Subject: Camera quadcopter for inspection crews

Hello,

We supply equipment to survey firms and power network crews. They want a quadcopter with a zoom camera on a three-axis gimbal, to look over roofs, masts and lines from the ground. We expect to order 200 a year.

It must hover for 20 minutes on the hard-case pack that our customers already own: 22.2 V, 10 Ah, 210 x 80 x 40 mm, 1.3 kg. Plan on 580 W in the hover. Ready to fly it may weigh 6 kg at most, and each rotor should pull 30 N, so that it can work in gusts. Crews launch from a vehicle's platform, so the turning rotors must stay inside a 1.25 m circle. For travel it has to stand in a locker 500 mm long, wide and high, with its propellers on.

The camera is a 10x zoom block 49 mm wide over its mounting feet, 53 high and 84 long, 210 g, 22.2 V, 4 W. The gimbal must carry 465 g in all on its last axis and turn it at 100 degrees a second. It has to see all round, look from 40 degrees up to straight down, and keep the picture level with the aircraft banked by 40 degrees. With the camera level, leave 120 mm under it for grass and stones.

It works outdoors in dust and light rain. Landings are hard and the ground is rough: it should take three times its weight, sometimes on one corner. The battery and the gimbal must come off by hand, without tools, and the rotors must not start while somebody is handling it.

The maker is a small drone workshop that assembles by hand. It does not work carbon fibre, and it can take on only a few moulds for this product.

Regards

## Design

**Twenty minutes on one pack**

The pack holds 22.2 x 10 = 222 Wh. Twenty minutes at 580 W takes 193 Wh, or 87 % of it, so there is little to spare. Hover power grows with mass to the power 1.5, so the flight time limits the mass before the 6 kg does. I aim at 4.7 kg.

Large, slow rotors save most power. I take 16 inch propellers, 406 mm across. For the same lift a 13 inch rotor draws about 16/13 as much, 714 W, and the flight ends after 16 minutes. The motors stand 726 mm apart across the diagonal. That leaves about 100 mm between neighbouring discs and puts the outer tips on a circle of 1.12 m.

Each propeller sits directly on a bought 4010 outrunner of 340 rpm/V. Its 490 W is 22 A, inside the 40 A of its speed controller. Four rotors at 30 N give 120 N against 59 N of weight at 6 kg. The 30 N needs proof: the ideal power for that disc is 294 W, and the motor's peak of 0.6 N m at 6,100 rpm gives 383 W. The propeller would have to be 77 % efficient in the hover, which is a lot.

**Arms that fold without going slack**

Fixed arms cannot fit the locker with the propellers on. A blade turned to 45 degrees needs its motor within 106 mm of both centre lines, and then the rotors overlap. So the arms fold.

Folding them back along the sides in pairs brings two 54 mm pods within 37 mm of each other, centre to centre. A pinwheel pattern would clear, but its upright pivots would take the thrust's moment across the pin, and wear there would show as droop at the rotor. I fold the arms down instead, on a level 4 mm dowel 8.5 mm below the tube's axis. Thrust then closes the flat stop faces above the pin: 30 N x 162 mm = 4.9 N m, and over the 24 mm from pin to top edge that is about 200 N of pressure. A collar with an M33 x 1.5 thread draws the faces together and bridges the split. It holds the arm against its own weight in a hard landing. Opened, it slides 54 mm out and stays on the tube.

The split lies 203 mm from the centre. Folded, the blade tip then clears the ground by 11 mm. An 18 inch blade would strike it, which settles the propeller from above.

The tubes are phenolic laminate, 25 mm outside and 23 inside, since the maker does not work carbon. At the hinge barrel's mouth the bending is 30 x 126 = 3.8 N m, or 9 MPa. Aluminium of the same size would also carry this, at twice the mass. The hinge pieces have threads, seats and sliding faces, so they are turned and milled from 6061. The pods are milled from 6061 too, and grip the tube with a slit sleeve and a cross pin.

The motor leads run inside the arm in a braided sleeve, through bushes that also pass their plug. Folding draws about 20 mm from a loose bend beside the battery.

**A frame built round the battery**

A pack slung under the belly would push the gimbal down and lengthen the legs. I put it between two 2 mm laminate plates 45 mm apart: 3.5 mm of rail, 40 mm of pack, and foam in the rest. Gap and plates also make a deep beam. An arm's 8.1 N m at its root block becomes 172 N along each plate (30 x 270 / 47). The pack slides out at the tail after two captive thumb screws, a plug and a strap.

Power board, speed controllers and flight controller sit on the upper plate. The antennas stand upright inside the body, at nose and tail, so the covers must let radio through. The two shell halves are moulded in PC-ABS with 1.8 mm walls, parted at their widest line so that both draw cleanly. Thermoforming would not give the screw bosses. The tail door and antenna cap are smaller, so they are printed in PA12 and need no mould. The third mould makes the rubber bumpers.

**Keeping the camera steady and off the grass**

Geared servos would bring backlash into a zoomed picture, so all three gimbal axes are direct drives. They share one set of housing, hollow shaft, nut, motor and bearings. Rated torque is 0.04 N m, which holds 465 g up to 8.8 mm off its axis (0.04 / 4.56 N). The camera sits 12.5 mm left of the roll axis to balance the tilt motor on the right. Pan turns the most inertia, about 0.0014 kg m² by estimate, and reaches 100 degrees a second in 0.06 s. The roll bearings see the longest overhang: 6 N about 69 mm ahead of a pair 19.4 mm apart puts 27 N on the front one, light work for a 10 x 15 x 4 bearing.

Power and signals pass through the hollow shafts, and pan has a slip ring. Pins in grooves stop roll and tilt 5 degrees past their range, so that an unpowered gimbal cannot wind up its leads.

The gimbal hangs from a bent 5052 bracket through four silicone balls. The balls stand on two bars and carry the plate above them, so a torn ball lets the plate down onto its bar. A knurled ring on an M36 x 1 thread releases the gimbal by hand; a key pin lines up the sprung contacts first.

Two legs of the same 25 mm tube splay 10 degrees to skids 340 mm apart. In a level landing at three times 6 kg, each bumper takes 44 N, and the 16 x 13 mm skid tube bends to 35 MPa beside its tee. On one corner a single bumper takes 177 N, and the skid bends to 140 MPa. That is about what phenolic laminate bears, so the skids are 6061-T6, good for 240 MPa, though this adds 74 g in all.

**Building and service**

Hinge roots, blocks and leg brackets go on the lower plate. The upper deck is built on the bench, screwed on and plugged in. Then come arms with motors, belly, roof and legs. The damper follows, then the gimbal, battery, door and propellers. Eight screws free the roof, and the receiver's lead is long enough to unplug with the roof lifted.

**Against the request**

- Mass, 6 kg: met, at about 5.4 kg with the aluminium fittings and skids. That is 0.7 kg over my aim.
- Hover, 20 minutes at 580 W: missed. It holds only at 4.7 kg; at 5.4 kg the draw is about 714 W and the time 16 minutes. So 0.7 kg, plus what the changes below add, must come out of the whole structure, since hinge roots, collars, root blocks and pods weigh only about 0.9 kg together; how has to be worked out.
- Thrust, 30 N a rotor: missed, for the reason above: at a usual 65 % it is about 27 N. At full power the aircraft also draws 93 A, just over the battery plug's peak rating of 90 A. It needs a stronger motor, chosen on a thrust stand, and a battery plug and socket rated for the full draw with such motors, about 110 A (93 x 77 / 65) and 122 A once the pack is down to 20 V, at some cost in mass. The packs that customers own must get the new plug too, which has yet to be agreed with the buyer. Whether their protection boards pass that current must be checked first, and so must the 30 A plugs on each motor's line, which would carry up to 29 A. The model below still lacks every change this list asks for, and all of them hold up its release.
- Rotor circle, 1.25 m: met, 1.12 m.
- Locker, 500 mm: met, about 424 x 416 x 442 mm, with the blades turned in line with the folded arms.
- Gimbal load and speed, 465 g and 100 degrees a second: met by calculation, for a load balanced on all three axes, since a bank loads pan too. The balance is still to be tested. The 49 x 53 x 84 mm zoom block fits its case, which is 52 x 57 mm inside and 86 mm long.
- Gimbal angles: each met on its own, with 45 degrees up, 135 down and 45 of roll either way. In a 40 degree bank, a camera turned toward the low side has only 5 degrees of upward tilt left. If the buyer needs 40 there too, the tilt range and its stop groove must reach 80 degrees up. Pan covers the full circle, but a leg stands in the picture when the camera looks sideways, and the body, arms and rotors do when it looks steeply up. The view all round is missed there and stays open: the legs must swing up in flight, though the rotors would still show at 40 degrees up, or the buyer must agree that the flight controller turns the nose after the camera, so that it looks out between the legs and the front rotors. That function has still to be set up. At 40 degrees up, a wide picture still catches the nose and those rotors; the gimbal must move forward, unless the buyer can do with a zoomed picture there.
- Clearance under the level camera, 120 mm: met, 139 mm.
- Landing at three times its weight: met when level, with the skid at 35 of its 240 MPa and the splayed leg at about 11 of some 140 MPa beside its socket (88 N x 52 mm). On one corner it is still open: the aluminium skid bears the 177 N, but 195 mm from the leg that load also puts 34 N m on the leg, its tee, its socket and the 8 mm bracket. These still have to be worked out for it.
- Light rain and dust: to be tested. Collars and antenna cap have O-rings, but the air slits in the nose and tail and the arches round the legs are open, and the gimbal has only narrow gaps.
- Battery and gimbal by hand: met. The gimbal also has a bonding lead to pull off.
- No accidental start: a switch under the belly holds back the throttle until it is pressed. To be tested with the flight software.
- 200 a year with few moulds: met, with three moulds.

design.py (build123d, millimetres) builds the pieces and their assembly, and ends with product, the parts list, where each made piece names the folder of its shop programs. Its other words: bodies: what moves as one, the first standing still; joins: how the copies of a body hold; joints: a tree, each at 0 in the pose drawn; after: joints that move first; holds_by: the pair that keeps a setting, or hand, or load; stops: copies that meet at the end of a range; cables: drawn only; order: each copy with the way it comes from, and how far; show: about six seconds of the product at work; comes_out: pulls right out; in_place: wound, tied or threaded where it sits; yearly: how many are made in a year; spec: the ratings, loads, sizes and flows of such a product; drives: what moves each axis; tools: tool points with their payload; balances: it walks, flies, swims or balances. Part 1 of 4:

FILE: design.py
"""Folding-arm camera quadcopter, 726 mm across the motors, with a three-axis gimbal. +x is the nose, +y the left side."""

import functools
import math
from bisect import bisect
from itertools import accumulate

from build123d import *


# Arms. A station is a distance along the arm from the aircraft's centre line.
ARM_HEIGHT = 357
DIHEDRAL = 6
ARM_BEARINGS = (45, 135, 225, 315)
SPLIT_STATION = 203  # under the collar, so far out that a blade of the folded arm clears floor and skid
MOTOR_STATION = 365
TUBE_D, TUBE_BORE = 25, 23
TUBE_SEAT = 25.1
TUBE_PIN_D, TUBE_PIN_INSET, TUBE_HOLE, PIN_SINK = 3, 5, 3.2, 3.6

# Fold. Lengths run outward from the split. The collar screws onto the root, and its lip draws the barrel's stop face against the root's.
BARREL_D = 30.94
PIVOT_D, PIVOT_DROP, PIVOT_LENGTH = 4, 8.5, 22
KNUCKLE_R, TONGUE_W, FORK_GAP, FORK_LEAD = 5, 10, 10.2, 0.6
FORK_DEPTH, NOTCH_DEPTH, NOTCH_TOP = 7, 7.5, -1.5
WIRE_HOLE_D, WIRE_HOLE_RISE, BUSH_BORE, ROOT_BUSH_LENGTH = 14, 4, 12.8, 4  # the bushes pass the motor's plug
ROOT_END, ROOT_SHOULDER, ROOT_BORE_END = -119, -100.5, -12
ROOT_SPIGOT_D, ROOT_NECK_D, ROOT_BORE = 24.95, 26.5, 22.5
FLANGE_D, FLANGE_FROM, FLANGE_TO = 35, -48, -44
BAND_D, BAND_TO, SEAL_AT, SEAL_ROOT_D, SEAL_W, SEAL_CORD = 33.4, -37, -40, 31, 2, 1.5
LOCK_THREAD, LOCK_PITCH, LOCK_FROM, LOCK_TO, LOCK_TRAVEL = 33, 1.5, -21, -10, 54  # M33 x 1.5
BARREL_LAND, BARREL_END, BARREL_NOSE_D, BARREL_FLOOR = 20, 36, 27.4, 9
COLLAR_AT, COLLAR_D, COLLAR_LENGTH = -43, 36, 68
COLLAR_SKIRT, COLLAR_BORE, COLLAR_LIP_D, COLLAR_PLAIN, COLLAR_THREAD_TO, COLLAR_RELIEF = 33.5, 31, 27.6, 22, 32, 3
COLLAR_GROOVE_AT, COLLAR_GROOVE_D, COLLAR_GROOVE_W = 60, 35, 2
FOLD_ANGLE = 90

# Motor pod, about the motor's seat
POD_D, POD_TOP, POD_BOTTOM, POD_CUP_D = 54, 12, -14, 51
SEAT_T = 2.5
NECK_W, SLEEVE_D, SLEEVE_FROM, SLEEVE_TO, POD_TUBE_END = 30, 28, -64, -30, -32
KEEL_DROP, KEEL_R, KEEL_END = 15.3, 3.5, -41
PINCH_STATIONS, PINCH_SEAT = (-59, -50), 3
SLIT_W, SLIT_R, SLIT_END, SLIT_DROP = 1.2, 20, -48, 30
POD_WAY_D, POD_WAY_DROP, POD_WAY_END, POD_BUSH_LENGTH = 13, 5, -26.5, 3.5
DRAIN_D, DRAIN_AT = 4, -22  # at the cup's lowest point
PHASE_LEAD_D, LOOM_D = 2.2, 6  # three 16 AWG PTFE leads in a braided sleeve
LEAD_SLOT_AT, LEAD_SLOT = -13.5, (15, 8)  # passes the motor's plug, and stands clear of its leads
MOTOR_HOLE_R, MOTOR_SHAFT_HOLE = 12.5, 10  # motor base: 4 x M3 on 25 mm
COVER_T, COVER_SCREW_R, COVER_SCREW_ANGLES = 1, 23.5, (0, 120, 240)
LAMP_D, LAMP_AT = 8, 15
MOTOR_D, MOTOR_H, PROP_SEAT, PROP_SEAT_D = 44, 22, 27, 19
PROP_HUB_T, PROP_PLATE_T, PROP_SCREW_R, PROP_PILOT = 5, 1.5, 6, 4  # propeller: 2 x M3, 12 mm apart
PROP_ANGLES = (40, -114, 140, -40)
# 16 x 5.4 inch blade: radius, chord, thickness, pitch angle, sweep, rise
BLADE = [(7, 14, 4, 0, 0, 0), (22, 19, 3.8, 13, 0, 0.2), (45, 31, 3.2, 21, -1, 0.8), (70, 37, 2.8, 17, -2, 1.5), (100, 35, 2.3, 12, -2, 2.4),
         (135, 29, 1.8, 9, -1, 3.6), (170, 21, 1.4, 7, -1, 5), (194, 13, 1, 6.5, -3, 6), (203, 5, 0.6, 6, -6, 6.4)]
ARM_TUBE_LENGTH = MOTOR_STATION + POD_TUBE_END - SPLIT_STATION - BARREL_FLOOR

# Centre frame
PLATE_T, LOWER_Z, FRAME_GAP = 2, 349, 45
FLOOR_Z = LOWER_Z + PLATE_T
UPPER_Z = FLOOR_Z + FRAME_GAP
DECK_Z = UPPER_Z + PLATE_T
BLOCK_R, BLOCK_T, BLOCK_W, BLOCK_POST = 94, 20, 33, 10
BLOCK_BORE, BLOCK_SPOT_D, BLOCK_SLIT = 25, 27.5, 1.2
BLOCK_AXIS = ARM_HEIGHT + BLOCK_R * math.tan(math.radians(DIHEDRAL)) - FLOOR_Z
BLOCK_STATION = BLOCK_R / math.cos(math.radians(DIHEDRAL))
LUG_REACH, LUG_BELOW, LUG_ABOVE, LUG_SCREW_Y = 23, 7, 10, 19
BLOCK_FOOT_HOLES, BLOCK_TOP_HOLES = [(0, -13), (0, 13)], [(-5, 0), (5, 0)]
KEY_D, KEY_LENGTH = 3, 8
POST_D, BUFFER_D, POSTS = 6, 10, [(97, -26), (97, 26), (-94, -51), (-94, 51)]
BATTERY_SIZE, BATTERY_FRONT = (210, 80, 40), POSTS[0][0] - BUFFER_D // 2
BATTERY_R, BATTERY_LEAD_D = 3, 5.5  # 10 AWG silicone wire
STRAP_W, STRAP_T, STRAP_Z = 12, 1.5, 360
FOAM_SIZE, FOAM_PADS = (15, 10, 2), [(x, y) for x in (-80, 60) for y in (-29, 29)]
RIBBON_W, RIBBON_T, RIBBON_Y, RIBBON_LOOP, RIBBON_EYE = 12, 0.6, -16, 26, (14, 30)
RAIL_LENGTH, RAIL_AT, RAIL_BASE, RAIL_H = 196, -16, 3.5, 8
RAIL_INNER, RAIL_WALL, RAIL_OUTER, RAIL_SCREW_Y, RAIL_SCREWS = 32, 40.3, 46.3, 43.3, (-66, 0, 66)
BELLY_SCREWS = [(x, y) for x in (-30, 30) for y in (-56, 56)]
PRESS_HOLE = 4.2
LIMITER_D, LIMITER_FLANGE = 5, 8  # metal sleeves carry the belly's and the door's screws through the shell
PORT_AT, PORT_Z, PORT_T, PORT_HOLE, PORT_THREAD = 104, 344.5, 3.5, 16, 10  # the gimbal's socket, M10 x 0.75
SWITCH_AT, SWITCH_NECK, SWITCH_HOLE = (-15, -58), 7, 13  # the safety switch, M7 x 0.75
GROMMET_BORE, GROMMET_HOLE, GROMMET_D, GROMMET_LIP = 13, 16, 19, 1.2
ARM_GROMMET, LEAD_DROP_AT, BIGHT = (46, 55), 102, (24, 384)
LOWER_OUTLINE = [(115, 12), (104, 36), (89, 48), (86, 64), (64, 86), (46, 78), (36, 70), (-36, 70), (-46, 78), (-64, 86), (-86, 64), (-92, 58), (-102, 58), (-120, 40)]
UPPER_OUTLINE = [(173, 7), (156, 7), (146, 19), (104, 34), (78, 50), (80, 68), (68, 80), (50, 70), (-50, 70), (-68, 80), (-86, 62), (-117, 62), (-117, 47), (-111, 38)]
LOWER_WINDOWS = [(x, 0, 40, 48) for x in (-48, 0, 48)]
UPPER_WINDOWS = [(x, 0, 34, 30) for x in (-60, 0, 56)]
SIGNS = [(1, 1), (-1, 1), (-1, -1), (1, -1)]

# Electronics
BOARD_FROM, BOARD_TO, BOARD_W, BOARD_R, BOARD_T, BOARD_LIFT = -100, 76, 48, 3, 1.6, 4
BOARD_TOP = DECK_Z + BOARD_LIFT + BOARD_T
DECK_HOLES = [(x, y) for x in (-28, 28) for y in (-19, 19)]
BOARD_HOLES = [(-92, -19), (-92, 19), (68, -19), (68, 19)]
INLET_AT, OUTLET_X, OUTLET_Y = -75, 52, 16
INLET_PITCH, OUTLET_PITCH = 10.9, 5  # AMASS XT90 and XT30
GIMBAL_OUTLET_AT, GIMBAL_PITCH, GIMBAL_PEG = 67, 3, 4.32  # Molex Micro-Fit 43650
RADIO_OUTLET_AT, RADIO_PITCH, SIGNAL_OUTLET_AT = (38, 13), 2, (38, -12)  # JST PH and GH
ESC_SIZE, ESC_AT, ESC_SCREWS, ESC_TOWER = (24, 30, 8), (18, 55), [(-7, -10), (-7, 10)], (10, 13.5, 7)
DECK_LIFT, DECK_SIZE = 10, (66, 48)
PAD_SIZE, CONTROLLER_SIZE = (40, 28, 2), (46, 34, 13)
CONTROLLER_Z = BOARD_TOP + DECK_LIFT + PLATE_T + PAD_SIZE[2]
RADIO_SIZE, RADIO_AT, RADIO_SCREWS, RADIO_WINDOW = (32, 40, 18), 128, [(x, y) for x in (-11, 11) for y in (-13, 13)], (18, 17)
ANTENNAS, ANTENNA_STUD = [(166, 0), (-111, 56)], 5  # upright at nose and tail: the battery never hides both

# Keyed plugs: width, height, length in the socket and length outside it. No two rails take the same plug
GH_WAYS = {"Lamp plug": 2, "Switch plug": 2, "Throttle plug": 3, "CAN plug": 4, "Serial plug": 5, "Supply plug": 6, "Video plug": 7, "Receiver plug": 8}
PLUGS = {**{name: (1.25 * (ways + 1), 4.2, 3, 3) for name, ways in GH_WAYS.items()},  # JST GH
         "Motor plug": (11.9, 5.3, 5, 9),  # AMASS MR30
         "Gimbal plug": (6.9, 3.4, 7, 7),  # Molex Micro-Fit
         "Radio plug": (4.8, 3.4, 4.5, 2.5),  # JST PH
         "Antenna plug": (2.8, 2.8, 1.5, 5), "Belly plug": (6, 6, 8, 9), "Bus plug": (5.6, 2, 2, 1.5)}

# Shell. Rows: x, from y, to y, from z, to z, fullness above and below; the widest line is the seam.
WALL, DRAFT, SEAM_Z, BELLY_PAD_Z = 1.8, 2, 374, 343
CORNER_R = 1  # in the corners between walls, and one wall more behind them
TAIL_X, DOOR_X, SHUT_ANGLE = -154, -138, 3
HULL = [(TAIL_X, -54, 54, 347, 418, (4, 6.5)), (-136, -59, 59, 346, 419, (4, 6.5)), (-100, -76, 76, 345, 422, (4, 7.5)), (-50, -87, 87, 345, 427, (3.8, 7.5)),
        (0, -89, 89, 345, 430, (3.6, 7.5)), (50, -88, 88, 345, 429, (3.6, 7.5)), (104, -77, 77, 345, 422, (3.4, 6.5)), (140, -60, 60, 349, 413, (3, 5)),
        (162, -47, 47, 354, 406, (2.8, 3.6)), (198, -33, 33, 360, 400, (2.8, 2.8))]
CANOPY = [(-122, -20, 20, 385, 412, 2.6, 398), (-90, -38, 38, 380, 424, 2.8, 398), (-45, -54, 54, 380, 434, 3, 398), (10, -60, 60, 380, 439, 3, 398), (65, -56, 56, 380, 438, 3, 398),
          (110, -46, 46, 380, 434, 2.8, 398), (148, -32, 32, 378, 424, 2.6, 394), (168, -25, 25, 377, 415, 2.4, 391), (188, -19, 19, 376, 406, 2.4, 386)]
SHOULDER = [(58, -41, 41, 348, 395, (2.2, 7.5)), (88, -39, 39, 343, 399, (2.2, 7.5)), (108, -33, 33, 343, 399, (2.1, 5)), (130, -28, 28, 345, 399, (2.1, 2.9)), (160, -26, 26, 348, 399, (2.1, 2.1))]
HOOD = [(68, -50, 50, 349, 409, (2.8, 5)), (86, -39, 39, 346, 401, (2.8, 5)), (98, -30, 30, 347, 396, (3.2, 6)), (112, -26, 26, 348, 393, (3.2, 6))]
MOUTH_D, ARCH_W, ARCH_TOP, ARCH_FROM = 37.5, 35, 387, 90
AIR_SLIT, AIR_SLIT_Z = [(121.5, 38.5), (141, 29.5), (161, 23.5), (143, 33.5)], 400
SHELL_SCREWS = [(x, s * y) for x, y in ((168, 28), (22, 78), (-22, 78), (-124, 49)) for s in (-1, 1)]
SHELL_SEAT_Z, SHELL_HOLE, PILOT_D, PILOT_H, TUNNEL_D, INSERT_D = 370, 3.8, 7.2, 1.5, 6.6, 4
# A round seat and a slot across from it set the halves to each other; the other six seats leave room for shrinkage
ROUND_SEAT, SLOT_SEAT, SEAT_CLOSE, SEAT_WIDE = *SHELL_SCREWS[2:4], PILOT_D + 0.15, PILOT_D + 1
DOOR_SCREWS, DOOR_PAD_Z = [(-130, -24), (-130, 24)], 345
DOOR_TONGUE = [(-153, 355), (-151, 350), (-146, 348), (-138, 347), (-137, LOWER_Z), (-125, LOWER_Z), (-125, 355), (-141, 355), (-153, 364)]
DOOR_HOOK = [(-153, 410), (-151, 415), (-146, 417), (-138, 418), (-137, 416.5), (-132, 416.5), (-132, 414), (-143, 414), (-153, 406)]
CAP_AT, CAP_D, CAP_TOP_D, CAP_Z, CAP_EDGE, CAP_H, CAP_ROOM = 76, 66, 52, 423, 14, 19, 52
CAP_SCREW_R, CAP_SCREW_ANGLES = 29.5, (60, 180, 300)
CAP_SEAL_AT, CAP_SEAL_ROOT, CAP_SEAL_W, CAP_SEAL_CORD = 7.5, 63, 3.4, 2.5  # an O-ring under the well's rim keeps rain off the power board
PIPE_D, PIPE_ANGLE, PIPE_Z = 3, 265, 13.5
RECEIVER_D, RECEIVER_H, SHIELD_D, SHIELD_T, RECEIVER_LEAD_AT, RECEIVER_LEAD_D = 48, 13, 50, 0.3, -14, 13

# Legs. Lengths run up the leg from the skid's axis.
SKID_Y, SKID_D, SKID_BORE, SKID_LENGTH, SPLAY = 170, 16, 13, 414, 10
BUMPER_D, BUMPER_LENGTH, BUMPER_END, BUMPER_BORE = 27, 35, 5, 15.4
BUMPER_GROOVES, BUMPER_GROOVE_R = (9, 17.5, 26), 1.5
FITTING_D, BOLT_FLAT, TEE_PIN_LENGTH = 29, 13.9, 28
TEE_FROM, TEE_TO, SKID_SINK = -5.5, 42, 17.5  # the tee ends above the skid's underside, which stands 5.5 off the floor
LEG_FROM, LEG_TO, LEG_BOLT_INSET = 12, 337, 16
SOCKET_FROM, SOCKET_FORK, SOCKET_TO, SOCKET_CHEEK = 297, 343, 375, 10.5
FORK_BOLTS = (352, 367)
LEG_PLUG_D, LEG_PLUG_H, LEG_PLUG_THREAD = 22.9, 10, 7
BRACKET_T, BRACKET_FROM, BRACKET_COLUMN, BRACKET_HOLES = 8, 48, 68, (52.5, 63.5)

# Gimbal mount
HANGER_T, HANGER_W, HANGER_R, HANGER_FLOOR, HANGER_ANGLE, HANGER_DROP, HANGER_REACH = 2, 48, 3, 60, 68, 33, 93
HANGER_WINDOW, HANGER_HOLE = (20, 36), 30
HANGER_SCREWS = [(x, y) for x in (-85, 85) for y in (-16, 16)]
HANGER_Z = BELLY_PAD_Z - HANGER_T / 2 - HANGER_DROP
BALL_X, BALL_Y, BALL_GAP, BALL_HOLE, SPACER_Y, SPACER_LENGTH, BAR_W = 46, 33, 10, 7, 12, 24, 15
BAR_TOP = HANGER_Z - HANGER_T / 2 - SPACER_LENGTH
RELEASE_TOP = BAR_TOP + BALL_GAP
RELEASE_SCREW_R, RELEASE_NECK_D, RELEASE_FLANGE_D, RELEASE_BORE = 10, 28, 33, 12
RELEASE_NECK, RELEASE_H, RELEASE_PILOT, RELEASE_SEAT_D = 3.5, 8, 1.2, 23.6
RING_D, RING_H, RING_LIP, RING_THREAD, RING_PITCH = 39, 12, 3, 36, 1  # M36 x 1, knurled outside
RING_BORE, RING_SEAL_ROOT, RING_SEAL_W, RING_SEAL_CORD = 28.25, 26.5, 1.3, 1
# The key pin enters the pan head 2.5 before the ring's thread can catch
RELEASE_PIN_D, RELEASE_PIN_LENGTH, RELEASE_PIN_OUT, RELEASE_PIN_R = 2.5, 10, 7, 13.8
INDEX_ANGLE, INDEX_Z, INDEX_D, INDEX_DEPTH = -55, 28, 2.5, 0.3  # a dot on the pan head marks the key's hole
CONTACT_D, CONTACT_T, LUG_D, LUG_DEPTH, CONTACT_WINDOW = 23.5, 1.6, 3, 4, (18, 8)  # a lug clocks each half of the connector
CONTACT_DEPTH, SPRING_PIN_D, SPRING_PIN_R, SPRING_PINS = 1.5, 1, 4, 10  # the release seats on its flange, and only the sprung pins reach the contact plate

# Gimbal joint. Lengths run back from the face of the output flange.
JOINT_D = 34
OUTPUT_D, OUTPUT_T, OUTPUT_SCREW_R, OUTPUT_SEAT_D = 22, 3, 8, 22.05
SHAFT_D, SHAFT_BORE, SHAFT_END, SHAFT_COLLAR_D, SHAFT_PITCH = 9.99, 7.5, 31, 11.4, 0.5  # M10 x 0.5
BEARING_BORE, BEARING_D, BEARING_W, BEARING_SEAT, BEARING_LIP_D = 10, 15, 4, 14.99, 13.5  # 6700ZZ
FRONT_BEARING, REAR_BEARING = 4.3, 23.7
REAR_SEAT_D, PRELOAD_GAP = 15.02, 0.8  # a wave washer presses the rear bearing forward while its retaining compound sets
STATOR_D, STATOR_FROM, STATOR_TO, SPIGOT_H = 28, 7.5, 22, 1.2
ROTOR_D, ROTOR_FROM, ROTOR_TO, AIR_GAP = 18, 9.3, 20.3, 0.3  # 0.04 N m is 7 kPa in the gap
HOUSING_FROM, HOUSING_TO, EYE_T, JOINT_END = 1.5, 23.5, 6, 37
EYE_TO = HOUSING_TO + EYE_T
JOINT_SCREW_R, JOINT_HEAD_SEAT = 15.3, 3.2
NUT_FROM, NUT_H, NUT_SLOT, MAGNET_D, MAGNET_H = REAR_BEARING + BEARING_W, 3.5, (1.5, 1), 14, 1.5
DRIVER_D, DRIVER_HOLE, DRIVER_AT, DRIVER_T, DRIVER_SCREW_R = 22.5, 8, 32, 1, 9.3
HEAD_ROOM, CAP_ROOM_D, BUS_SOCKET = 22.8, 27.4, (3, 6.4, 2.4)
LINER_BORE, BUS_LEAD_D, SLIP_D, SLIP_FROM, SLIP_TO = 6.6, 1, 6.5, 9, 27  # the liner passes the bus plug, and in pan holds the slip ring
PHASE_HOLE_D, PHASE_HOLE_R = 2.5, 10
PLUG_D, PLUG_HOLE, CAP_T = 11, 8, 1.5
STOP_PIN_D, STOP_PIN_LENGTH, STOP_R, STOP_W, STOP_DEPTH = 2, 6, 13.6, 2.4, 1.35
ROLL_STOP, TILT_STOP = (0, 50), (315, 95)  # middle of the groove and its reach each way, 5 degrees past the range

# Gimbal links
PAN_Z, ROLL_Z, ROLL_X, TILT_X, TILT_Y = 247, 169, -49, 14, -17
HEAD_TOP = RELEASE_TOP - RELEASE_H - PAN_Z
LINK_W, LINK_T, LINK_RECESS, LINK_R = 16, 7, 1, 3
PAN_LINK = (EYE_TO - ROLL_X, PAN_Z - ROLL_Z, 45)  # reach, drop and crank
ROLL_LINK = (EYE_TO - TILT_Y, TILT_X - ROLL_X, 19)
GROOVE_W, GROOVE_DEPTH, GROOVE_R, GROOVE_END = 3, 3.5, 8, 15
STRIP_T, STRIP_W, STRIP_FROM, STRIP_SCREWS = 0.8, 15, 17.5, [(-4.5, 21.5), (4.5, 26)]
CRANK_SCREW = (-10, -4.5)  # from the upper knee
CRADLE_T, CRADLE_WIRE_D, CRADLE_SCREW_R, CRADLE_ANGLES = 3, 8, 23, (90, 210, 270, 330)
CASE_W, CASE_H, CASE_WALL, CASE_R, CASE_FROM, CASE_TO = 55, 60, 1.5, 3, -41, 45
CASE_SIDE = TILT_Y + CRADLE_T - LINK_RECESS
CAMERA_Y = CASE_SIDE + CASE_W / 2
BEZEL_T, BACK_T, LID_SPIGOT, LID_CHAMFER, LID_SCREWS = 4, 2, 1.5, 0.8, [(y, z) for y in (-19, 19) for z in (-22, 22)]
LENS_RISE, LENS_D, WINDOW_D, WINDOW_SEAT_D, WINDOW_T = 4, 30, 33, 33.3, 1.5

SCREW_CLEAR = {1.6: 1.8, 2: 2.4, 2.5: 2.9, 3: 3.4, 4: 4.5}
BASE = (Align.CENTER, Align.CENTER, Align.MIN)
HANG = (Align.CENTER, Align.CENTER, Align.MAX)
ABOUT_X = Plane((0, 0, 0), x_dir=(0, 1, 0), z_dir=(0, 0, -1))
TO_X, TO_Y, FLIP = Rot(0, 90, 0), Rot(-90, 0, 0), Rot(180, 0, 0)
UP, DOWN, AHEAD, ASTERN, LEFT = (0, 0, 1), (0, 0, -1), (1, 0, 0), (-1, 0, 0), (0, 1, 0)


def polar(radius, angles):
    return [(radius * math.cos(math.radians(a)), radius * math.sin(math.radians(a))) for a in angles]


def diagonals(radius):
    return polar(radius, (45, 135, 225, 315))


def turned(outside, inside=(), plane=Plane.XZ):
    """The half section of a turned piece. Both lists hold (diameter, length) in rising length."""
    inside = inside or [(0, outside[0][1]), (0, outside[-1][1])]
    with BuildSketch(plane) as half:
        Polygon(*[(d / 2, t) for d, t in [*outside, *inside[::-1]]], align=None)
    return half.sketch


def ring_groove(at, width, root, plane=Plane.XZ):
    """The half section of a groove round a turned piece."""
    edges = (at - width / 2, at + width / 2)
    return turned([(root + 6, t) for t in edges], [(root, t) for t in edges], plane)


def bent(points, thickness, radius, plane=Plane.XZ):
    """The edge of a bent strip, from its middle line and its inner bend radius."""
    with BuildSketch(plane) as edge:
        with BuildLine():
            FilletPolyline(*points, radius=radius + thickness / 2)
        trace(line_width=thickness)
    return edge.sketch


def rod(d, start, way, length):
    return Solid.make_cylinder(d / 2, length, Plane(start, z_dir=way))


def sink(d, start, way):
    """A countersink of 90 degrees, d across at start."""
    return Solid.make_cone(d / 2, 0, d / 2, Plane(start, z_dir=way))


def cross_hole(start, length):
    """The press fit of a tube's cross pin, with a lead-in at its +y end."""
    return [rod(TUBE_PIN_D - 0.02, start, (0, -1, 0), length), sink(PIN_SINK, start, (0, -1, 0))]


def fork_lead(gap, plane):
    """The chamfers of a fork, whose mouth is the plane's x axis and whose depth runs to -y."""
    with BuildSketch(plane) as lead:
        Trapezoid(gap + 2 * FORK_LEAD, FORK_LEAD + 0.5, 45, rotation=180, align=(Align.CENTER, Align.MIN))
    return lead.sketch


def arm_place(k):
    return Location((0, 0, ARM_HEIGHT), (0, 0, ARM_BEARINGS[k])) * Rot(0, -DIHEDRAL, 0)


def block_place(k):
    return Rot(0, 0, ARM_BEARINGS[k]) * Pos(BLOCK_R, 0, FLOOR_Z)


def leg_place(turn=0):
    return Rot(0, 0, turn) * Pos(0, SKID_Y, BUMPER_D / 2) * Rot(SPLAY, 0, 0)


def spot(place, x=0, y=0, z=0):
    return tuple((place * Pos(x, y, z)).position)


def way(place, x=0, y=0, z=0):
    return tuple(Vector(spot(place, x, y, z)) - place.position)


def on_blocks(holes):
    return [spot(block_place(k), *hole)[:2] for k in range(4) for hole in holes]


# ---- Shell. The two halves are moulded; they part at the seam and have draft from it.

def outline(x, y0, y1, z0, z1, n, mid, slope, side):
    """The outline across X at x: y0 to y1 wide at height mid, z0 to z1 high. n: 2 an ellipse, 3 full, 6 nearly square; (above, below) if they differ. Both halves lean in from mid by slope, the draft."""
    y, half, edges = (y0 + y1) / 2, (y1 - y0) / 2, []
    for high, power in zip((z1 - mid, z0 - mid), n if isinstance(n, tuple) else (n, n)):
        if abs(high) < 1e-6:
            edges.append(Edge.make_line((x, y1, mid), (x, y0, mid)))
            continue
        lean = min(slope * abs(high), 0.6 * half)
        turns = [k * math.pi / 400 for k in range(401)]
        rise = [abs(math.sin(t)) ** (2 / power) if 0 < k < 400 else 0 for k, t in enumerate(turns)]
        fine = [Vector(x, y + (half - lean * r) * math.copysign(abs(math.cos(t)) ** (2 / power), math.cos(t)), mid + high * r) for t, r in zip(turns, rise)]
        run = [0, *accumulate((b - a).length for a, b in zip(fine, fine[1:]))]
        spots = [(bisect(run, s := run[-1] * k / 12) - 1, s) for k in range(1, 12)]
        points = [fine[0], *(fine[i] + (fine[i + 1] - fine[i]) * ((s - run[i]) / (run[i + 1] - run[i])) for i, s in spots), fine[-1]]
        ways = [Vector(0, -lean, way * high).normalized() * (run[-1] / 12) for way in (1, -1)]
        edges.append(Edge.make_spline(points, ways, parameters=list(range(13)), scale=False))
    return Wire([edges[side < 0], Edge.make_line((x, y0, mid), (x, y1, mid))] if side else edges)


def rounded(s, depth, how):
    """Rows that close the end s over depth: a "dome", a barrel about "y" or "z" (which narrows at its tip, for draft), or "flat" with an edge of that radius."""
    x, y0, y1, z0, z1, n, mid = s
    y, out = (y0 + y1) / 2, []
    for f in (0.12, 0.2, 0.3, 0.4, 0.5, 0.6, 0.7, 0.8, 0.87, 0.93, 0.97, 0.99, 1):
        fy, fz = {"dome": (f, f), "y": (1, f), "z": (f, 1 - (1 - f) ** 4 * 1.3), "flat": (1, 1)}[how]
        edge = abs(depth) * (1 - f) * (how == "flat")
        out.append((x + depth * (1 - math.sqrt(1 - f * f)), y + (y0 - y) * fy + edge, y + (y1 - y) * fy - edge, mid + (z0 - mid) * fz + edge, mid + (z1 - mid) * fz - edge, n, mid))
    return out


def even(rows):
    """Rows at even steps, on curves that pass through the given ones and never overshoot them: a loft through uneven sections bulges."""
    flat = [(*r[:5], *(r[5] if isinstance(r[5], tuple) else (r[5], r[5])), r[6]) for r in rows]
    steps = [math.hypot(b[0] - a[0], max(abs(v - u) for u, v in zip(a[1:5], b[1:5]))) for a, b in zip(flat, flat[1:])]
    rates = [[(v - u) / h for u, v in zip(a, b)] for a, b, h in zip(flat, flat[1:], steps)]
    slopes = [rates[0], *([2 * p * q / (p + q) if p * q > 0 else 0 for p, q in zip(a, b)] for a, b in zip(rates, rates[1:])), rates[-1]]
    out, count = [], min(max(round(sum(steps) / 7), 20), 60)
    for i in range(count):
        s, k = i * sum(steps) / (count - 1), 0
        while k < len(steps) - 1 and s > steps[k]:
            s, k = s - steps[k], k + 1
        t, h = s / steps[k], steps[k]
        r = [(1 + 2 * t) * (1 - t) ** 2 * a + t * (1 - t) ** 2 * h * p + t * t * (3 - 2 * t) * b + t * t * (t - 1) * h * q for a, b, p, q in zip(flat[k], flat[k + 1], slopes[k], slopes[k + 1])]
        out.append((*r[:5], (r[5], r[6]), r[7]))
    return out


def laid(rows, wall, start, end, past):
    rows = [(*r[:5], r[5] if len(r) > 5 else 2.5, r[6] if len(r) > 6 else (r[3] + r[4]) / 2) for r in rows]
    if wall:
        slope = lambda k, i: (rows[min(k + 1, len(rows) - 1)][i] - rows[max(k - 1, 0)][i]) / (rows[min(k + 1, len(rows) - 1)][0] - rows[max(k - 1, 0)][0])
        rows = [(r[0], *(r[i] + wall * math.hypot(1, slope(k, i)) * (1 if i % 2 else -1) for i in range(1, 5)), *r[5:]) for k, r in enumerate(rows)]
    for way, how in ((1, start), (-1, end)):
        first, rest = (rows[0], rows[1:]) if way > 0 else (rows[-1], rows[-2::-1])
        first = (first[0] + way * (wall if how else -past * bool(wall)), *first[1:])
        rows = ((rounded(first, way * max(how[0] - wall, 1), how[1]) if how else [first]) + rest)[::way]
    return even(rows)


def body(rows, wall=0.0, start=None, end=None, side=0, past=1.0, draft=0, at=Plane.XY):
    """A smooth solid along X through rows (x, y0, y1, z0, z1, n, mid); n and mid may be left off; mid = z0 (a flat bottom) is for solid bodies with square or dome ends only.
    start, end: (depth, "dome", "y", "z" or "flat") closes that end inside the first or last x, round or with an edge radius, and the next row lies further in than depth; None cuts it square and leaves it open.
    With wall: the room inside, which runs past an open end. side: 1 or -1 gives only what lies above or below mid; a room then reaches 1 past it, so that a half shell is the one less the other. at: where X, Y and Z lie."""
    rows = [(*r[:6], r[6] - side * bool(wall)) for r in laid(rows, wall, start, end, past)]
    near = [(rows[max(k - 1, 0)], rows[min(k + 1, len(rows) - 1)]) for k in range(len(rows))]
    steep = [min(math.hypot(1, max(abs(b[1] - a[1]), abs(b[2] - a[2])) / (b[0] - a[0])), 4) for a, b in near]
    return Solid.make_loft([at * outline(*r, math.tan(math.radians(draft)) * s, side) for r, s in zip(rows, steep)])


def seamed(rows, wall, side=0, **ends):
    """A body that is widest at the seam, or its half on one side; a room reaches 1 past the seam."""
    solid = body([(*row, SEAM_Z - side / 2) for row in rows], wall, side=side, draft=DRAFT, **ends)
    return solid.split(Plane.XY.offset(SEAM_Z - side * bool(wall)), Keep.TOP if side > 0 else Keep.BOTTOM) if side else solid


def post(d, at, z, height, draft=0):
    """A round post or hole that stands at z and widens by draft along height, which may be negative."""
    plane, wide = Plane((*at, z), z_dir=(0, 0, height)), d / 2 + abs(height) * math.tan(math.radians(draft))
    return Solid.make_cone(d / 2, wide, abs(height), plane) if draft else Solid.make_cylinder(d / 2, abs(height), plane)


def door_room():
    """What lies behind the door's seam, which leans forward above and below for draft."""
    lean = DOOR_X + 60 * math.tan(math.radians(SHUT_ANGLE))
    with BuildPart() as behind:
        with BuildSketch(Plane.XZ):
            Polygon((TAIL_X - 10, SEAM_Z - 60), (lean, SEAM_Z - 60), (DOOR_X, SEAM_Z), (lean, SEAM_Z + 60), (TAIL_X - 10, SEAM_Z + 60), align=None)
        extrude(amount=100, both=True)
    return behind.part


def creases(solid):
    """The edges where two lofted faces meet."""
    edges = [edge for face in solid.faces().filter_by(GeomType.BSPLINE) for edge in face.edges()]
    return [edge for edge in solid.edges() if sum(edge.is_same(other) for other in edges) == 2]


@functools.cache
def skin(side, wall=0.0):
    """Hull, canopy, four arm shoulders and two leg hoods as one body, above (1) or below (-1) the seam; with a wall, the room inside."""
    hull = seamed(HULL, wall, side=side, end=(18, "dome")).cut(door_room())
    shoulder, hood = seamed(SHOULDER, wall, side=side, end=(9, "dome")), seamed(HOOD, wall, side=side, end=(9, "dome"))
    hull = hull.fuse(*[Rot(0, 0, a) * shoulder for a in ARM_BEARINGS]).fuse(*[Rot(0, 0, a) * hood for a in (90, -90)])
    hull = hull.fillet(CORNER_R + wall, creases(hull))
    return hull.fuse(body(CANOPY, wall, start=(12, "dome"), end=(12, "dome"))) if side > 0 else hull


def notches(side):
    """The arms' mouths and the legs' arches, which lie open to the seam."""
    with BuildPart() as arch:
        if side > 0:
            with BuildSketch(Plane.YZ.offset(ARCH_FROM)) as gate:
                with Locations((0, SEAM_Z - 1)):
                    Trapezoid(ARCH_W, ARCH_TOP - SEAM_Z + 1, 90 - SHUT_ANGLE, align=(Align.CENTER, Align.MIN))
                fillet(gate.vertices().group_by(Axis.Y)[-1], 9)
            extrude(amount=120)
        else:
            with BuildSketch(Plane.XY.offset(SEAM_Z + 1)):
                with Locations((ARCH_FROM, 0)):
                    Rectangle(120, ARCH_W, align=(Align.MIN, Align.CENTER))
            extrude(amount=40, dir=(0, 0, -1), taper=SHUT_ANGLE)
    return [Rot(0, 0, a) * arch.part for a in (90, -90)] + [Rot(0, 0, a) * rod(MOUTH_D, (SHOULDER[-1][0] - 12, 0, SEAM_Z), (1, 0, 0), 200) for a in ARM_BEARINGS]


def air_slits():
    with BuildPart() as slit:
        with BuildSketch(Plane.XY.offset(AIR_SLIT_Z)):
            with BuildLine():
                ThreePointArc(*AIR_SLIT[:3])
                ThreePointArc(AIR_SLIT[2], AIR_SLIT[3], AIR_SLIT[0])
            make_face()
        extrude(amount=22, dir=(0, 0, 1), taper=-SHUT_ANGLE)
    return [slit.part, slit.part.mirror(Plane.XZ)]


def well(wall=0.0):
    """The antenna's well with its rounded floor; with a wall, its back."""
    cup = post(CAP_D + 0.4 + 2 * wall, (CAP_AT, 0), CAP_Z - wall, 30, DRAFT)
    return cup.fillet(CORNER_R + wall, [cup.edges().sort_by(Axis.Z)[0]])


@functools.cache
def room(side):
    """The room inside a shell. The back of the antenna's well hangs into the upper one, rounded into the roof."""
    if side < 0:
        return skin(side, WALL)
    hollow = skin(side, WALL).cut(well(WALL))
    return hollow.fillet(CORNER_R, hollow.faces().filter_by(GeomType.CONE)[0].edges().filter_by(GeomType.BSPLINE))


def pilot_seat(at):
    """The recess that takes a pilot of the upper shell."""
    with BuildPart() as seat:
        with BuildSketch(Plane((*at, SEAM_Z - PILOT_H))):
            if at == SLOT_SEAT:
                SlotOverall(SEAT_WIDE, SEAT_CLOSE, rotation=90)
            else:
                Circle((SEAT_CLOSE if at == ROUND_SEAT else SEAT_WIDE) / 2)
        extrude(amount=2 * PILOT_H)
    return seat.part


def upper_features():
    """The insert bosses that stand inside the upper shell, and what is sunk into it from outside."""
    bosses = [post(PILOT_D, at, SEAM_Z - PILOT_H, 60, 0.6) - post(INSERT_D, at, SEAM_Z - PILOT_H, 60, -0.6) for at in SHELL_SCREWS]
    screws = [post(2.6, (CAP_AT + x, y), CAP_Z + 1, -4) for x, y in polar(CAP_SCREW_R, CAP_SCREW_ANGLES)]
    return bosses, [well(), *screws, *air_slits()]


def lower_features():
    """What stands inside the lower shell: screw tunnels and bosses; what is sunk into it."""
    seats = [(at, BELLY_PAD_Z + 1) for at in BELLY_SCREWS + HANGER_SCREWS] + [(at, DOOR_PAD_Z) for at in DOOR_SCREWS]
    inside = [post(TUNNEL_D + 2 * WALL, at, SEAM_Z, -40, 1).cut(pilot_seat(at)) for at in SHELL_SCREWS]
    inside += [post(LIMITER_D + 2 * WALL, at, LOWER_Z, -4) for at, _ in seats] + [post(PORT_HOLE + 5, (PORT_AT, 0), PORT_Z + PORT_T, -5)]
    sunk = [post(TUNNEL_D, at, SHELL_SEAT_Z, -40, 1) for at in SHELL_SCREWS] + [post(SHELL_HOLE, at, SHELL_SEAT_Z - 1, 4) for at in SHELL_SCREWS]
    sunk += [post(LIMITER_D - 0.04, at, z - 1, 8) for at, z in seats] + [post(SWITCH_HOLE, SWITCH_AT, LOWER_Z, -6, DRAFT)]
    return inside, sunk, [post(LIMITER_FLANGE + 1, at, z, 2) for at, z in seats] + [post(PORT_HOLE + 4, (PORT_AT, 0), PORT_Z, 2)]


def make_upper_shell():
    inside, sunk = upper_features()
    with BuildPart() as upper:
        add(skin(1))
        add(room(1).cut(*inside), mode=Mode.SUBTRACT)
        add([boss.split(Plane.XY.offset(SEAM_Z), Keep.BOTTOM) for boss in inside])
        add([*sunk, *notches(1), post(RECEIVER_LEAD_D, (CAP_AT + RECEIVER_LEAD_AT, 0), CAP_Z + 1, -4)], mode=Mode.SUBTRACT)
    return upper.part


def make_lower_shell():
    inside, sunk, pads = lower_features()
    with BuildPart() as lower:
        add(skin(-1))
        add(room(-1).cut(*inside), mode=Mode.SUBTRACT)
        add(pads)
        add([*sunk, *notches(-1), post(PORT_HOLE, (PORT_AT, 0), PORT_Z - 1, 6)], mode=Mode.SUBTRACT)
    return lower.part


def make_tail_door():
    with BuildPart() as door:
        add(seamed(HULL[:3], 0, start=(8, "flat")))
        add(seamed(HULL[:3], WALL, start=(8, "flat")), mode=Mode.SUBTRACT)
        add(door_room(), mode=Mode.INTERSECT)
        # Two tongues take the thumb screws, and a third lies under the roof
        for y, width, side_view in [(y, 10, DOOR_TONGUE) for _, y in DOOR_SCREWS] + [(0, 24, DOOR_HOOK)]:
            with BuildSketch(Plane.XZ.offset(-y)):
                Polygon(*side_view, align=None)
            extrude(amount=width / 2, both=True)
        add([post(INSERT_D, at, LOWER_Z, 6) for at in DOOR_SCREWS], mode=Mode.SUBTRACT)
        # Air outlets
        with BuildSketch(Plane.YZ.offset(TAIL_X - 1)):
            with Locations((-25, 380), (25, 380)), GridLocations(1, 7, 1, 3):
                SlotOverall(20, 3)
        extrude(amount=5, mode=Mode.SUBTRACT)
    return door.part


def make_antenna_cap():
    with BuildPart() as cap:
        revolve(turned([(CAP_D - 2 * CORNER_R, 0), (CAP_D, CORNER_R), (CAP_D, CAP_EDGE), (CAP_TOP_D, CAP_H - 0.8), (CAP_TOP_D - 10, CAP_H), (0, CAP_H)],
                       [(CAP_ROOM, 0), (CAP_ROOM, CAP_EDGE + 1), (CAP_ROOM - 8, CAP_H - WALL), (0, CAP_H - WALL)]), Axis.Z)
        revolve(ring_groove(CAP_SEAL_AT, CAP_SEAL_W, CAP_SEAL_ROOT), Axis.Z, mode=Mode.SUBTRACT)
        add([rod(1.7, (x, y, 0), (0, 0, 1), 7) for x, y in polar(CAP_SCREW_R, CAP_SCREW_ANGLES)], mode=Mode.SUBTRACT)
        add(rod(PIPE_D + 0.2, (0, 0, PIPE_Z), (*polar(1, [PIPE_ANGLE])[0], 0), CAP_D), mode=Mode.SUBTRACT)
    return cap.part


def make_shield():
    with BuildPart() as shield:
        with BuildSketch():
            Circle(SHIELD_D / 2)
            with Locations((RECEIVER_LEAD_AT, 0)):
                Circle(RECEIVER_LEAD_D / 2, mode=Mode.SUBTRACT)
        extrude(amount=SHIELD_T)
    return shield.part



BRACKET_SCREWS = [(0, s * y) for s in (-1, 1) for y in BRACKET_HOLES]
RAIL_HOLES = [(RAIL_AT + x, s * RAIL_SCREW_Y) for s in (-1, 1) for x in RAIL_SCREWS]
ESCS = [Pos(sx * ESC_AT[0], sy * ESC_AT[1], DECK_Z) * Rot(0, 0, 90 - 90 * sx) for sx, sy in SIGNS]
ESC_HOLES = [spot(place, *hole)[:2] for place in ESCS for hole in ESC_SCREWS]
GROMMETS = [(sx * ARM_GROMMET[0], sy * ARM_GROMMET[1]) for sx, sy in SIGNS] + [(LEAD_DROP_AT, 0)]
LOWER_HOLES = {SCREW_CLEAR[3]: on_blocks(BLOCK_FOOT_HOLES) + BRACKET_SCREWS + POSTS, 3.1: on_blocks([(0, 0)]), 2.6: RAIL_HOLES, PRESS_HOLE: BELLY_SCREWS + HANGER_SCREWS}
UPPER_HOLES = {SCREW_CLEAR[3]: on_blocks(BLOCK_TOP_HOLES) + BRACKET_SCREWS + POSTS + [(RADIO_AT + x, y) for x, y in RADIO_SCREWS], PRESS_HOLE: BOARD_HOLES + DECK_HOLES + ESC_HOLES,
               ANTENNA_STUD + 0.2: ANTENNAS}
BALLS = [(x, y) for x in (-BALL_X, BALL_X) for y in (-BALL_Y, BALL_Y)]
SPACERS = [(x, y) for x in (-BALL_X, BALL_X) for y in (-SPACER_Y, SPACER_Y)]
DAMPER_HOLES = {BALL_HOLE: BALLS, SCREW_CLEAR[3]: diagonals(RELEASE_SCREW_R)}
BAR_HOLES = {BALL_HOLE: [(0, -BALL_Y), (0, BALL_Y)], SCREW_CLEAR[3]: [(0, -SPACER_Y), (0, SPACER_Y)]}


def frame_plate(half_outline, windows, holes):
    with BuildSketch() as plate:
        Polygon(*half_outline, *[(x, -y) for x, y in half_outline[::-1]], align=None)
        fillet(plate.vertices(), 5)
        for x, y, length, width in windows:
            with Locations((x, y)):
                RectangleRounded(length, width, 5, mode=Mode.SUBTRACT)
        for d, places in holes.items():
            with Locations(*places):
                Circle(d / 2, mode=Mode.SUBTRACT)
    return plate.sketch


def make_lower_plate():
    with BuildPart() as plate:
        extrude(frame_plate(LOWER_OUTLINE, LOWER_WINDOWS, {**LOWER_HOLES, PORT_THREAD + 0.2: [(PORT_AT, 0)], SWITCH_NECK + 0.2: [SWITCH_AT]}), PLATE_T, dir=(0, 0, 1))
    return plate.part


def make_upper_plate():
    with BuildPart() as plate:
        extrude(frame_plate(UPPER_OUTLINE, UPPER_WINDOWS + [(RADIO_AT, 0, *RADIO_WINDOW)], {**UPPER_HOLES, GROMMET_HOLE: GROMMETS}), PLATE_T, dir=(0, 0, 1))
    return plate.part


def make_controller_deck():
    x, y = DECK_SIZE[0] / 2, DECK_SIZE[1] / 2
    with BuildPart() as deck:
        extrude(frame_plate([(x, y), (-x, y)], [], {SCREW_CLEAR[3]: DECK_HOLES}), PLATE_T, dir=(0, 0, 1))
    return deck.part


def make_root_block():
    """Stands between the plates and pinches the hinge root"""
    half, tilt = BLOCK_W / 2, Pos(0, 0, BLOCK_AXIS) * Rot(0, -DIHEDRAL, 0)
    with BuildPart() as block:
        with BuildSketch(Plane.YZ) as face:
            with BuildLine():
                Polyline((-half, BLOCK_AXIS), (-half, 0), (half, 0), (half, BLOCK_AXIS - LUG_BELOW), (LUG_REACH, BLOCK_AXIS - LUG_BELOW), (LUG_REACH, BLOCK_AXIS + LUG_ABOVE),
                         (0, BLOCK_AXIS + LUG_ABOVE), close=True)
            make_face()
            with Locations((0, BLOCK_AXIS)):
                Circle(half)
            Rectangle(BLOCK_POST, FRAME_GAP, align=(Align.CENTER, Align.MIN))
            Rectangle(BLOCK_W, 2, align=(Align.CENTER, Align.MAX), mode=Mode.SUBTRACT)
            fillet([v for v in face.vertices() if BLOCK_AXIS - LUG_BELOW - 0.1 < v.Y < FRAME_GAP - 1 and -half + 1 < v.X < half + 0.1], 3.2)
        extrude(amount=BLOCK_T / 2, both=True)
        add(tilt * rod(BLOCK_BORE, (-15, 0, 0), (1, 0, 0), 30), mode=Mode.SUBTRACT)
        add(tilt * rod(BLOCK_SPOT_D, (SPLIT_STATION + ROOT_SHOULDER - BLOCK_STATION, 0, 0), (1, 0, 0), 6), mode=Mode.SUBTRACT)
        with Locations((0, LUG_REACH - 5, BLOCK_AXIS)):
            Box(BLOCK_T + 2, 16, BLOCK_SLIT, mode=Mode.SUBTRACT)
        add([rod(3, (0, LUG_SCREW_Y, BLOCK_AXIS), (0, 0, -1), 10), rod(SCREW_CLEAR[3], (0, LUG_SCREW_Y, BLOCK_AXIS), (0, 0, 1), 12)], mode=Mode.SUBTRACT)
        add([rod(3, (x, y, 0), (0, 0, 1), 7.5) for x, y in BLOCK_FOOT_HOLES] + [rod(3, (x, y, FRAME_GAP), (0, 0, -1), 7.5) for x, y in BLOCK_TOP_HOLES], mode=Mode.SUBTRACT)
        add(rod(KEY_D - 0.02, (0, 0, 0), (0, 0, 1), 8), mode=Mode.SUBTRACT)
    return block.part


RAIL_SECTION = [(RAIL_INNER, 0), (RAIL_OUTER, 0), (RAIL_OUTER, RAIL_H), (RAIL_WALL, RAIL_H), (RAIL_WALL, RAIL_BASE), (RAIL_INNER, RAIL_BASE)]


def make_battery_rail():
    with BuildPart() as rail:
        with BuildSketch(Plane.YZ):
            Polygon(*RAIL_SECTION, align=None)
        extrude(amount=RAIL_LENGTH / 2, both=True)
        add([rod(1.7, (x, RAIL_SCREW_Y, 0), (0, 0, 1), RAIL_H) for x in RAIL_SCREWS], mode=Mode.SUBTRACT)
    return rail.part


def make_power_board():
    with BuildPart() as board:
        with BuildSketch():
            with Locations(((BOARD_FROM + BOARD_TO) / 2, 0)):
                RectangleRounded(BOARD_TO - BOARD_FROM, BOARD_W, BOARD_R)
            with Locations(*BOARD_HOLES, *DECK_HOLES):
                Circle(1.6, mode=Mode.SUBTRACT)
            for places, pitch, d in (([INLET], INLET_PITCH, 3.8), (OUTLETS, OUTLET_PITCH, 1.9), ([GIMBAL_OUTLET], GIMBAL_PITCH, 1.02), ([RADIO_OUTLET], RADIO_PITCH, 0.75)):
                with Locations(*[spot(place, y=s * pitch / 2)[:2] for place in places for s in (-1, 1)]):
                    Circle(d / 2, mode=Mode.SUBTRACT)
            with Locations((GIMBAL_OUTLET_AT + GIMBAL_PEG, 0)):
                Circle(1.5, mode=Mode.SUBTRACT)
        extrude(amount=BOARD_T)
    return board.part


# ---- Arm

ROOT_OUTSIDE = [(ROOT_SPIGOT_D - 0.8, ROOT_END), (ROOT_SPIGOT_D, ROOT_END + 0.4), (ROOT_SPIGOT_D, ROOT_SHOULDER), (ROOT_NECK_D, ROOT_SHOULDER), (ROOT_NECK_D, FLANGE_FROM - 2),
                (ROOT_NECK_D + 4, FLANGE_FROM), (FLANGE_D - 1, FLANGE_FROM), (FLANGE_D, FLANGE_FROM + 0.5), (FLANGE_D, FLANGE_TO), (BAND_D, FLANGE_TO), (BAND_D, BAND_TO),
                (ROOT_NECK_D, BAND_TO), (ROOT_NECK_D, LOCK_FROM), (LOCK_THREAD, LOCK_FROM), (LOCK_THREAD, LOCK_TO - 1), (BARREL_D, LOCK_TO), (BARREL_D, KNUCKLE_R)]
ROOT_INSIDE = [(ROOT_BORE, ROOT_END), (ROOT_BORE, ROOT_BORE_END), (0, ROOT_BORE_END), (0, KNUCKLE_R)]
BARREL_OUTSIDE = [(BARREL_D, -KNUCKLE_R), (BARREL_D, BARREL_LAND - 0.3), (BARREL_D - 0.6, BARREL_LAND), (BARREL_NOSE_D, BARREL_LAND), (BARREL_NOSE_D, BARREL_END - 0.5), (BARREL_NOSE_D - 1, BARREL_END)]
BARREL_INSIDE = [(0, -KNUCKLE_R), (0, BARREL_FLOOR), (TUBE_SEAT, BARREL_FLOOR), (TUBE_SEAT, BARREL_END - 0.3), (TUBE_SEAT + 0.6, BARREL_END)]
COLLAR_OUTSIDE = [(COLLAR_D - 0.8, 0), (COLLAR_D, 0.4), (COLLAR_D, COLLAR_LENGTH - 2), (COLLAR_D - 4, COLLAR_LENGTH)]
COLLAR_SEAT, COLLAR_LIP = COLLAR_THREAD_TO + COLLAR_RELIEF, BARREL_LAND - COLLAR_AT

COLLAR_INSIDE = [(COLLAR_SKIRT + 0.8, 0), (COLLAR_SKIRT, 1.4), (COLLAR_SKIRT, COLLAR_PLAIN), (LOCK_THREAD, COLLAR_PLAIN), (LOCK_THREAD, COLLAR_THREAD_TO), (LOCK_THREAD + 0.3, COLLAR_THREAD_TO),
                 (LOCK_THREAD + 0.3, COLLAR_SEAT), (LOCK_THREAD - LOCK_PITCH, COLLAR_SEAT), (COLLAR_BORE, COLLAR_SEAT + 1), (COLLAR_BORE, COLLAR_LIP), (COLLAR_LIP_D + 0.6, COLLAR_LIP),
                 (COLLAR_LIP_D, COLLAR_LIP + 0.3), (COLLAR_LIP_D, COLLAR_LENGTH)]


def knuckle_relief(sense):
    """What is cut away beyond the stop face, round the knuckle."""
    with BuildSketch(Plane.XZ) as relief:
        with Locations((sense * 5, 0)):
            Rectangle(10, 40)
        with Locations((0, -PIVOT_DROP)):
            Circle(KNUCKLE_R - 0.01, mode=Mode.SUBTRACT)
    return relief.sketch


def make_hinge_root():
    with BuildPart() as root:
        revolve(turned(ROOT_OUTSIDE, ROOT_INSIDE, ABOUT_X), Axis.X)
        revolve(ring_groove(SEAL_AT, SEAL_W, SEAL_ROOT_D, ABOUT_X), Axis.X, mode=Mode.SUBTRACT)
        extrude(knuckle_relief(1), 20, both=True, mode=Mode.SUBTRACT)
        with BuildSketch(Plane.YZ.offset(-FORK_DEPTH)):
            with Locations((0, WIRE_HOLE_RISE - 15)):
                SlotCenterToCenter(30, FORK_GAP, rotation=90)
        extrude(amount=15, mode=Mode.SUBTRACT)
        extrude(fork_lead(FORK_GAP, Plane((KNUCKLE_R, 0, 0), x_dir=(0, -1, 0), z_dir=(0, 0, 1))), 20, both=True, mode=Mode.SUBTRACT)
        add(rod(WIRE_HOLE_D, (0, 0, WIRE_HOLE_RISE), (-1, 0, 0), 1 - ROOT_BORE_END), mode=Mode.SUBTRACT)
        add([rod(PIVOT_D - 0.02, (0, -20, -PIVOT_DROP), (0, 1, 0), 40), rod(6, (0, PIVOT_LENGTH / 2, -PIVOT_DROP), (0, 1, 0), 10)], mode=Mode.SUBTRACT)
        add(rod(KEY_D + 0.1, (BLOCK_STATION - SPLIT_STATION, 0, 0), way(Rot(0, DIHEDRAL, 0), z=-1), 15), mode=Mode.SUBTRACT)
    return root.part


def make_hinge_barrel():
    with BuildPart() as barrel:
        revolve(turned(BARREL_OUTSIDE, BARREL_INSIDE, ABOUT_X), Axis.X)
        extrude(knuckle_relief(-1), 20, both=True, mode=Mode.SUBTRACT)
        with BuildSketch(Plane.YZ.offset(NOTCH_DEPTH)):
            with Locations(*[(s * (TONGUE_W / 2 + 10), NOTCH_TOP - 10) for s in (-1, 1)]):
                RectangleRounded(20, 20, 2.6)
        extrude(amount=-15, mode=Mode.SUBTRACT)
        add(rod(WIRE_HOLE_D, (-1, 0, WIRE_HOLE_RISE), (1, 0, 0), BARREL_FLOOR + 2), mode=Mode.SUBTRACT)
        add([rod(PIVOT_D + 0.03, (0, -20, -PIVOT_DROP), (0, 1, 0), 40), *cross_hole((BARREL_FLOOR + TUBE_PIN_INSET, BARREL_D / 2, 0), BARREL_D)], mode=Mode.SUBTRACT)
    return barrel.part


def make_lock_collar():
    with BuildPart() as collar:
        revolve(turned(COLLAR_OUTSIDE, COLLAR_INSIDE, ABOUT_X), Axis.X)
        revolve(ring_groove(COLLAR_GROOVE_AT, COLLAR_GROOVE_W, COLLAR_GROOVE_D, ABOUT_X), Axis.X, mode=Mode.SUBTRACT)
    return collar.part


def make_arm_tube():
    with BuildPart() as tube:
        with BuildSketch(Plane.YZ):
            Circle(TUBE_D / 2)
            Circle(TUBE_BORE / 2, mode=Mode.SUBTRACT)
        extrude(amount=ARM_TUBE_LENGTH)
        add([rod(TUBE_HOLE, (x, -20, 0), (0, 1, 0), 40) for x in (TUBE_PIN_INSET, ARM_TUBE_LENGTH - TUBE_PIN_INSET)], mode=Mode.SUBTRACT)
    return tube.part


COVER_SCREWS = polar(COVER_SCREW_R, COVER_SCREW_ANGLES)


def make_motor_pod():
    with BuildPart() as pod:
        with BuildSketch(Plane.XY.offset(POD_BOTTOM)) as plan:
            Circle(POD_D / 2)
            Rectangle(-SLEEVE_TO, NECK_W, align=(Align.MAX, Align.CENTER))
            fillet([v for v in plan.vertices() if SLEEVE_TO + 1 < v.X < 0], 6)
        extrude(amount=POD_TOP - POD_BOTTOM)
        # The sleeve, with a keel that carries the pinch screws
        flank = math.degrees(math.asin((SLEEVE_D / 2 - KEEL_R) / KEEL_DROP))
        (y0, z0), (y1, z1) = polar(SLEEVE_D / 2, [-flank])[0], polar(KEEL_R, [-flank])[0]
        with BuildSketch(Plane.YZ.offset(SLEEVE_FROM)):
            with BuildLine():
                ThreePointArc((y0, z0), (0, SLEEVE_D / 2), (-y0, z0))
                Line((-y0, z0), (-y1, z1 - KEEL_DROP))
                ThreePointArc((-y1, z1 - KEEL_DROP), (0, -KEEL_DROP - KEEL_R), (y1, z1 - KEEL_DROP))
                Line((y1, z1 - KEEL_DROP), (y0, z0))
            make_face()
        extrude(amount=SLEEVE_TO - SLEEVE_FROM, dir=(1, 0, 0))
        # The keel runs out into the pod's underside
        with BuildSketch(Plane.XZ):
            Polygon((KEEL_END, POD_BOTTOM), (KEEL_END - 10, POD_BOTTOM - 10), (0, POD_BOTTOM - 10), (0, POD_BOTTOM), align=None)
        extrude(amount=SLEEVE_D / 2, both=True, mode=Mode.SUBTRACT)
        revolve(turned([(TUBE_SEAT + 0.8, SLEEVE_FROM), (TUBE_SEAT, SLEEVE_FROM + 0.4), (TUBE_SEAT, POD_TUBE_END)], plane=ABOUT_X), Axis.X, mode=Mode.SUBTRACT)
        Cylinder(POD_CUP_D / 2, POD_TOP, align=BASE, mode=Mode.SUBTRACT)
        # The room for the motor's screws and leads, with three bosses for the cover. Its notch reaches past the cover and drains it
        with BuildSketch(Plane.XY.offset(POD_BOTTOM)) as room:
            Circle(POD_CUP_D / 2)
            with Locations(*COVER_SCREWS):
                Circle(3, mode=Mode.SUBTRACT)
            fillet([v for v in room.vertices() if math.hypot(v.X, v.Y) > POD_CUP_D / 2 - 0.1], 3.2)
            RectangleRounded(-POD_TUBE_END - POD_BUSH_LENGTH, POD_WAY_D + 1, 3.2, align=(Align.MAX, Align.CENTER))
        extrude(amount=-SEAT_T - POD_BOTTOM, mode=Mode.SUBTRACT)
        with BuildSketch():
            Circle(MOTOR_SHAFT_HOLE / 2)
            with Locations(*diagonals(MOTOR_HOLE_R)):
                Circle(SCREW_CLEAR[3] / 2)
            with Locations((LEAD_SLOT_AT, 0)):
                SlotOverall(*LEAD_SLOT, rotation=90)
            with Locations((DRAIN_AT, 0)):
                Circle(DRAIN_D / 2)
        extrude(amount=-SEAT_T, mode=Mode.SUBTRACT)
        add(rod(POD_WAY_D, (POD_TUBE_END, 0, -POD_WAY_DROP), (1, 0, 0), POD_WAY_END - POD_TUBE_END), mode=Mode.SUBTRACT)
        add([rod(2, (x, y, POD_BOTTOM), (0, 0, 1), 6.5) for x, y in COVER_SCREWS], mode=Mode.SUBTRACT)
        add(cross_hole((POD_TUBE_END - TUBE_PIN_INSET, SLEEVE_D / 2, 0), SLEEVE_D), mode=Mode.SUBTRACT)
        with BuildSketch(Plane.XZ):
            with Locations((SLIT_END - 20, -SLIT_DROP)):
                SlotCenterToCenter(40, 2 * SLIT_R)
        extrude(amount=SLIT_W / 2, both=True, mode=Mode.SUBTRACT)
        for d, y, sense in ((2.5, 0, -1), (SCREW_CLEAR[2.5], 0, 1), (5, PINCH_SEAT, 1)):
            add([rod(d, (x, y, -KEEL_DROP), (0, sense, 0), 15) for x in PINCH_STATIONS], mode=Mode.SUBTRACT)
    return pod.part


def make_pod_cover():
    with BuildPart() as cover:
        with BuildSketch():
            Circle(POD_D / 2)
            with Locations(*COVER_SCREWS):
                Circle(SCREW_CLEAR[2] / 2, mode=Mode.SUBTRACT)
            with Locations((LAMP_AT, 0)):
                Circle(LAMP_D / 2 + 0.1, mode=Mode.SUBTRACT)
            # Drains
            with Locations((0, -20.5), (0, 20.5)):
                SlotOverall(12, 2.5, mode=Mode.SUBTRACT)
        extrude(amount=COVER_T)
    return cover.part


PROP_SCREWS = [(-PROP_SCREW_R, 0), (PROP_SCREW_R, 0)]


def make_propeller_plate():
    with BuildPart() as plate:
        with BuildSketch():
            SlotOverall(21, 13)
            Circle(PROP_PILOT / 2 + 0.1, mode=Mode.SUBTRACT)
            with Locations(*PROP_SCREWS):
                Circle(SCREW_CLEAR[3] / 2, mode=Mode.SUBTRACT)
        extrude(amount=PROP_PLATE_T)
    return plate.part


# ---- Legs

TEE_OUTSIDE = [(FITTING_D - 2, TEE_FROM), (FITTING_D, TEE_FROM + 1), (FITTING_D, TEE_TO - 0.8), (FITTING_D - 1.6, TEE_TO)]
TEE_INSIDE = [(0, TEE_FROM), (0, LEG_FROM), (TUBE_SEAT, LEG_FROM), (TUBE_SEAT, TEE_TO - 0.4), (TUBE_SEAT + 0.8, TEE_TO)]
TEE_PINS = (0, LEG_FROM + LEG_BOLT_INSET)
SOCKET_OUTSIDE = [(FITTING_D - 1.6, SOCKET_FROM), (FITTING_D, SOCKET_FROM + 0.8), (FITTING_D, SOCKET_TO - 1), (FITTING_D - 2, SOCKET_TO)]
SOCKET_INSIDE = [(TUBE_SEAT + 0.8, SOCKET_FROM), (TUBE_SEAT, SOCKET_FROM + 0.4), (TUBE_SEAT, LEG_TO), (0, LEG_TO), (0, SOCKET_TO)]
SOCKET_BOLT = LEG_TO - LEG_BOLT_INSET
LEG_PLUG_OUTSIDE = [(LEG_PLUG_D - 1, -LEG_PLUG_H / 2), (LEG_PLUG_D, 0.5 - LEG_PLUG_H / 2), (LEG_PLUG_D, LEG_PLUG_H / 2)]
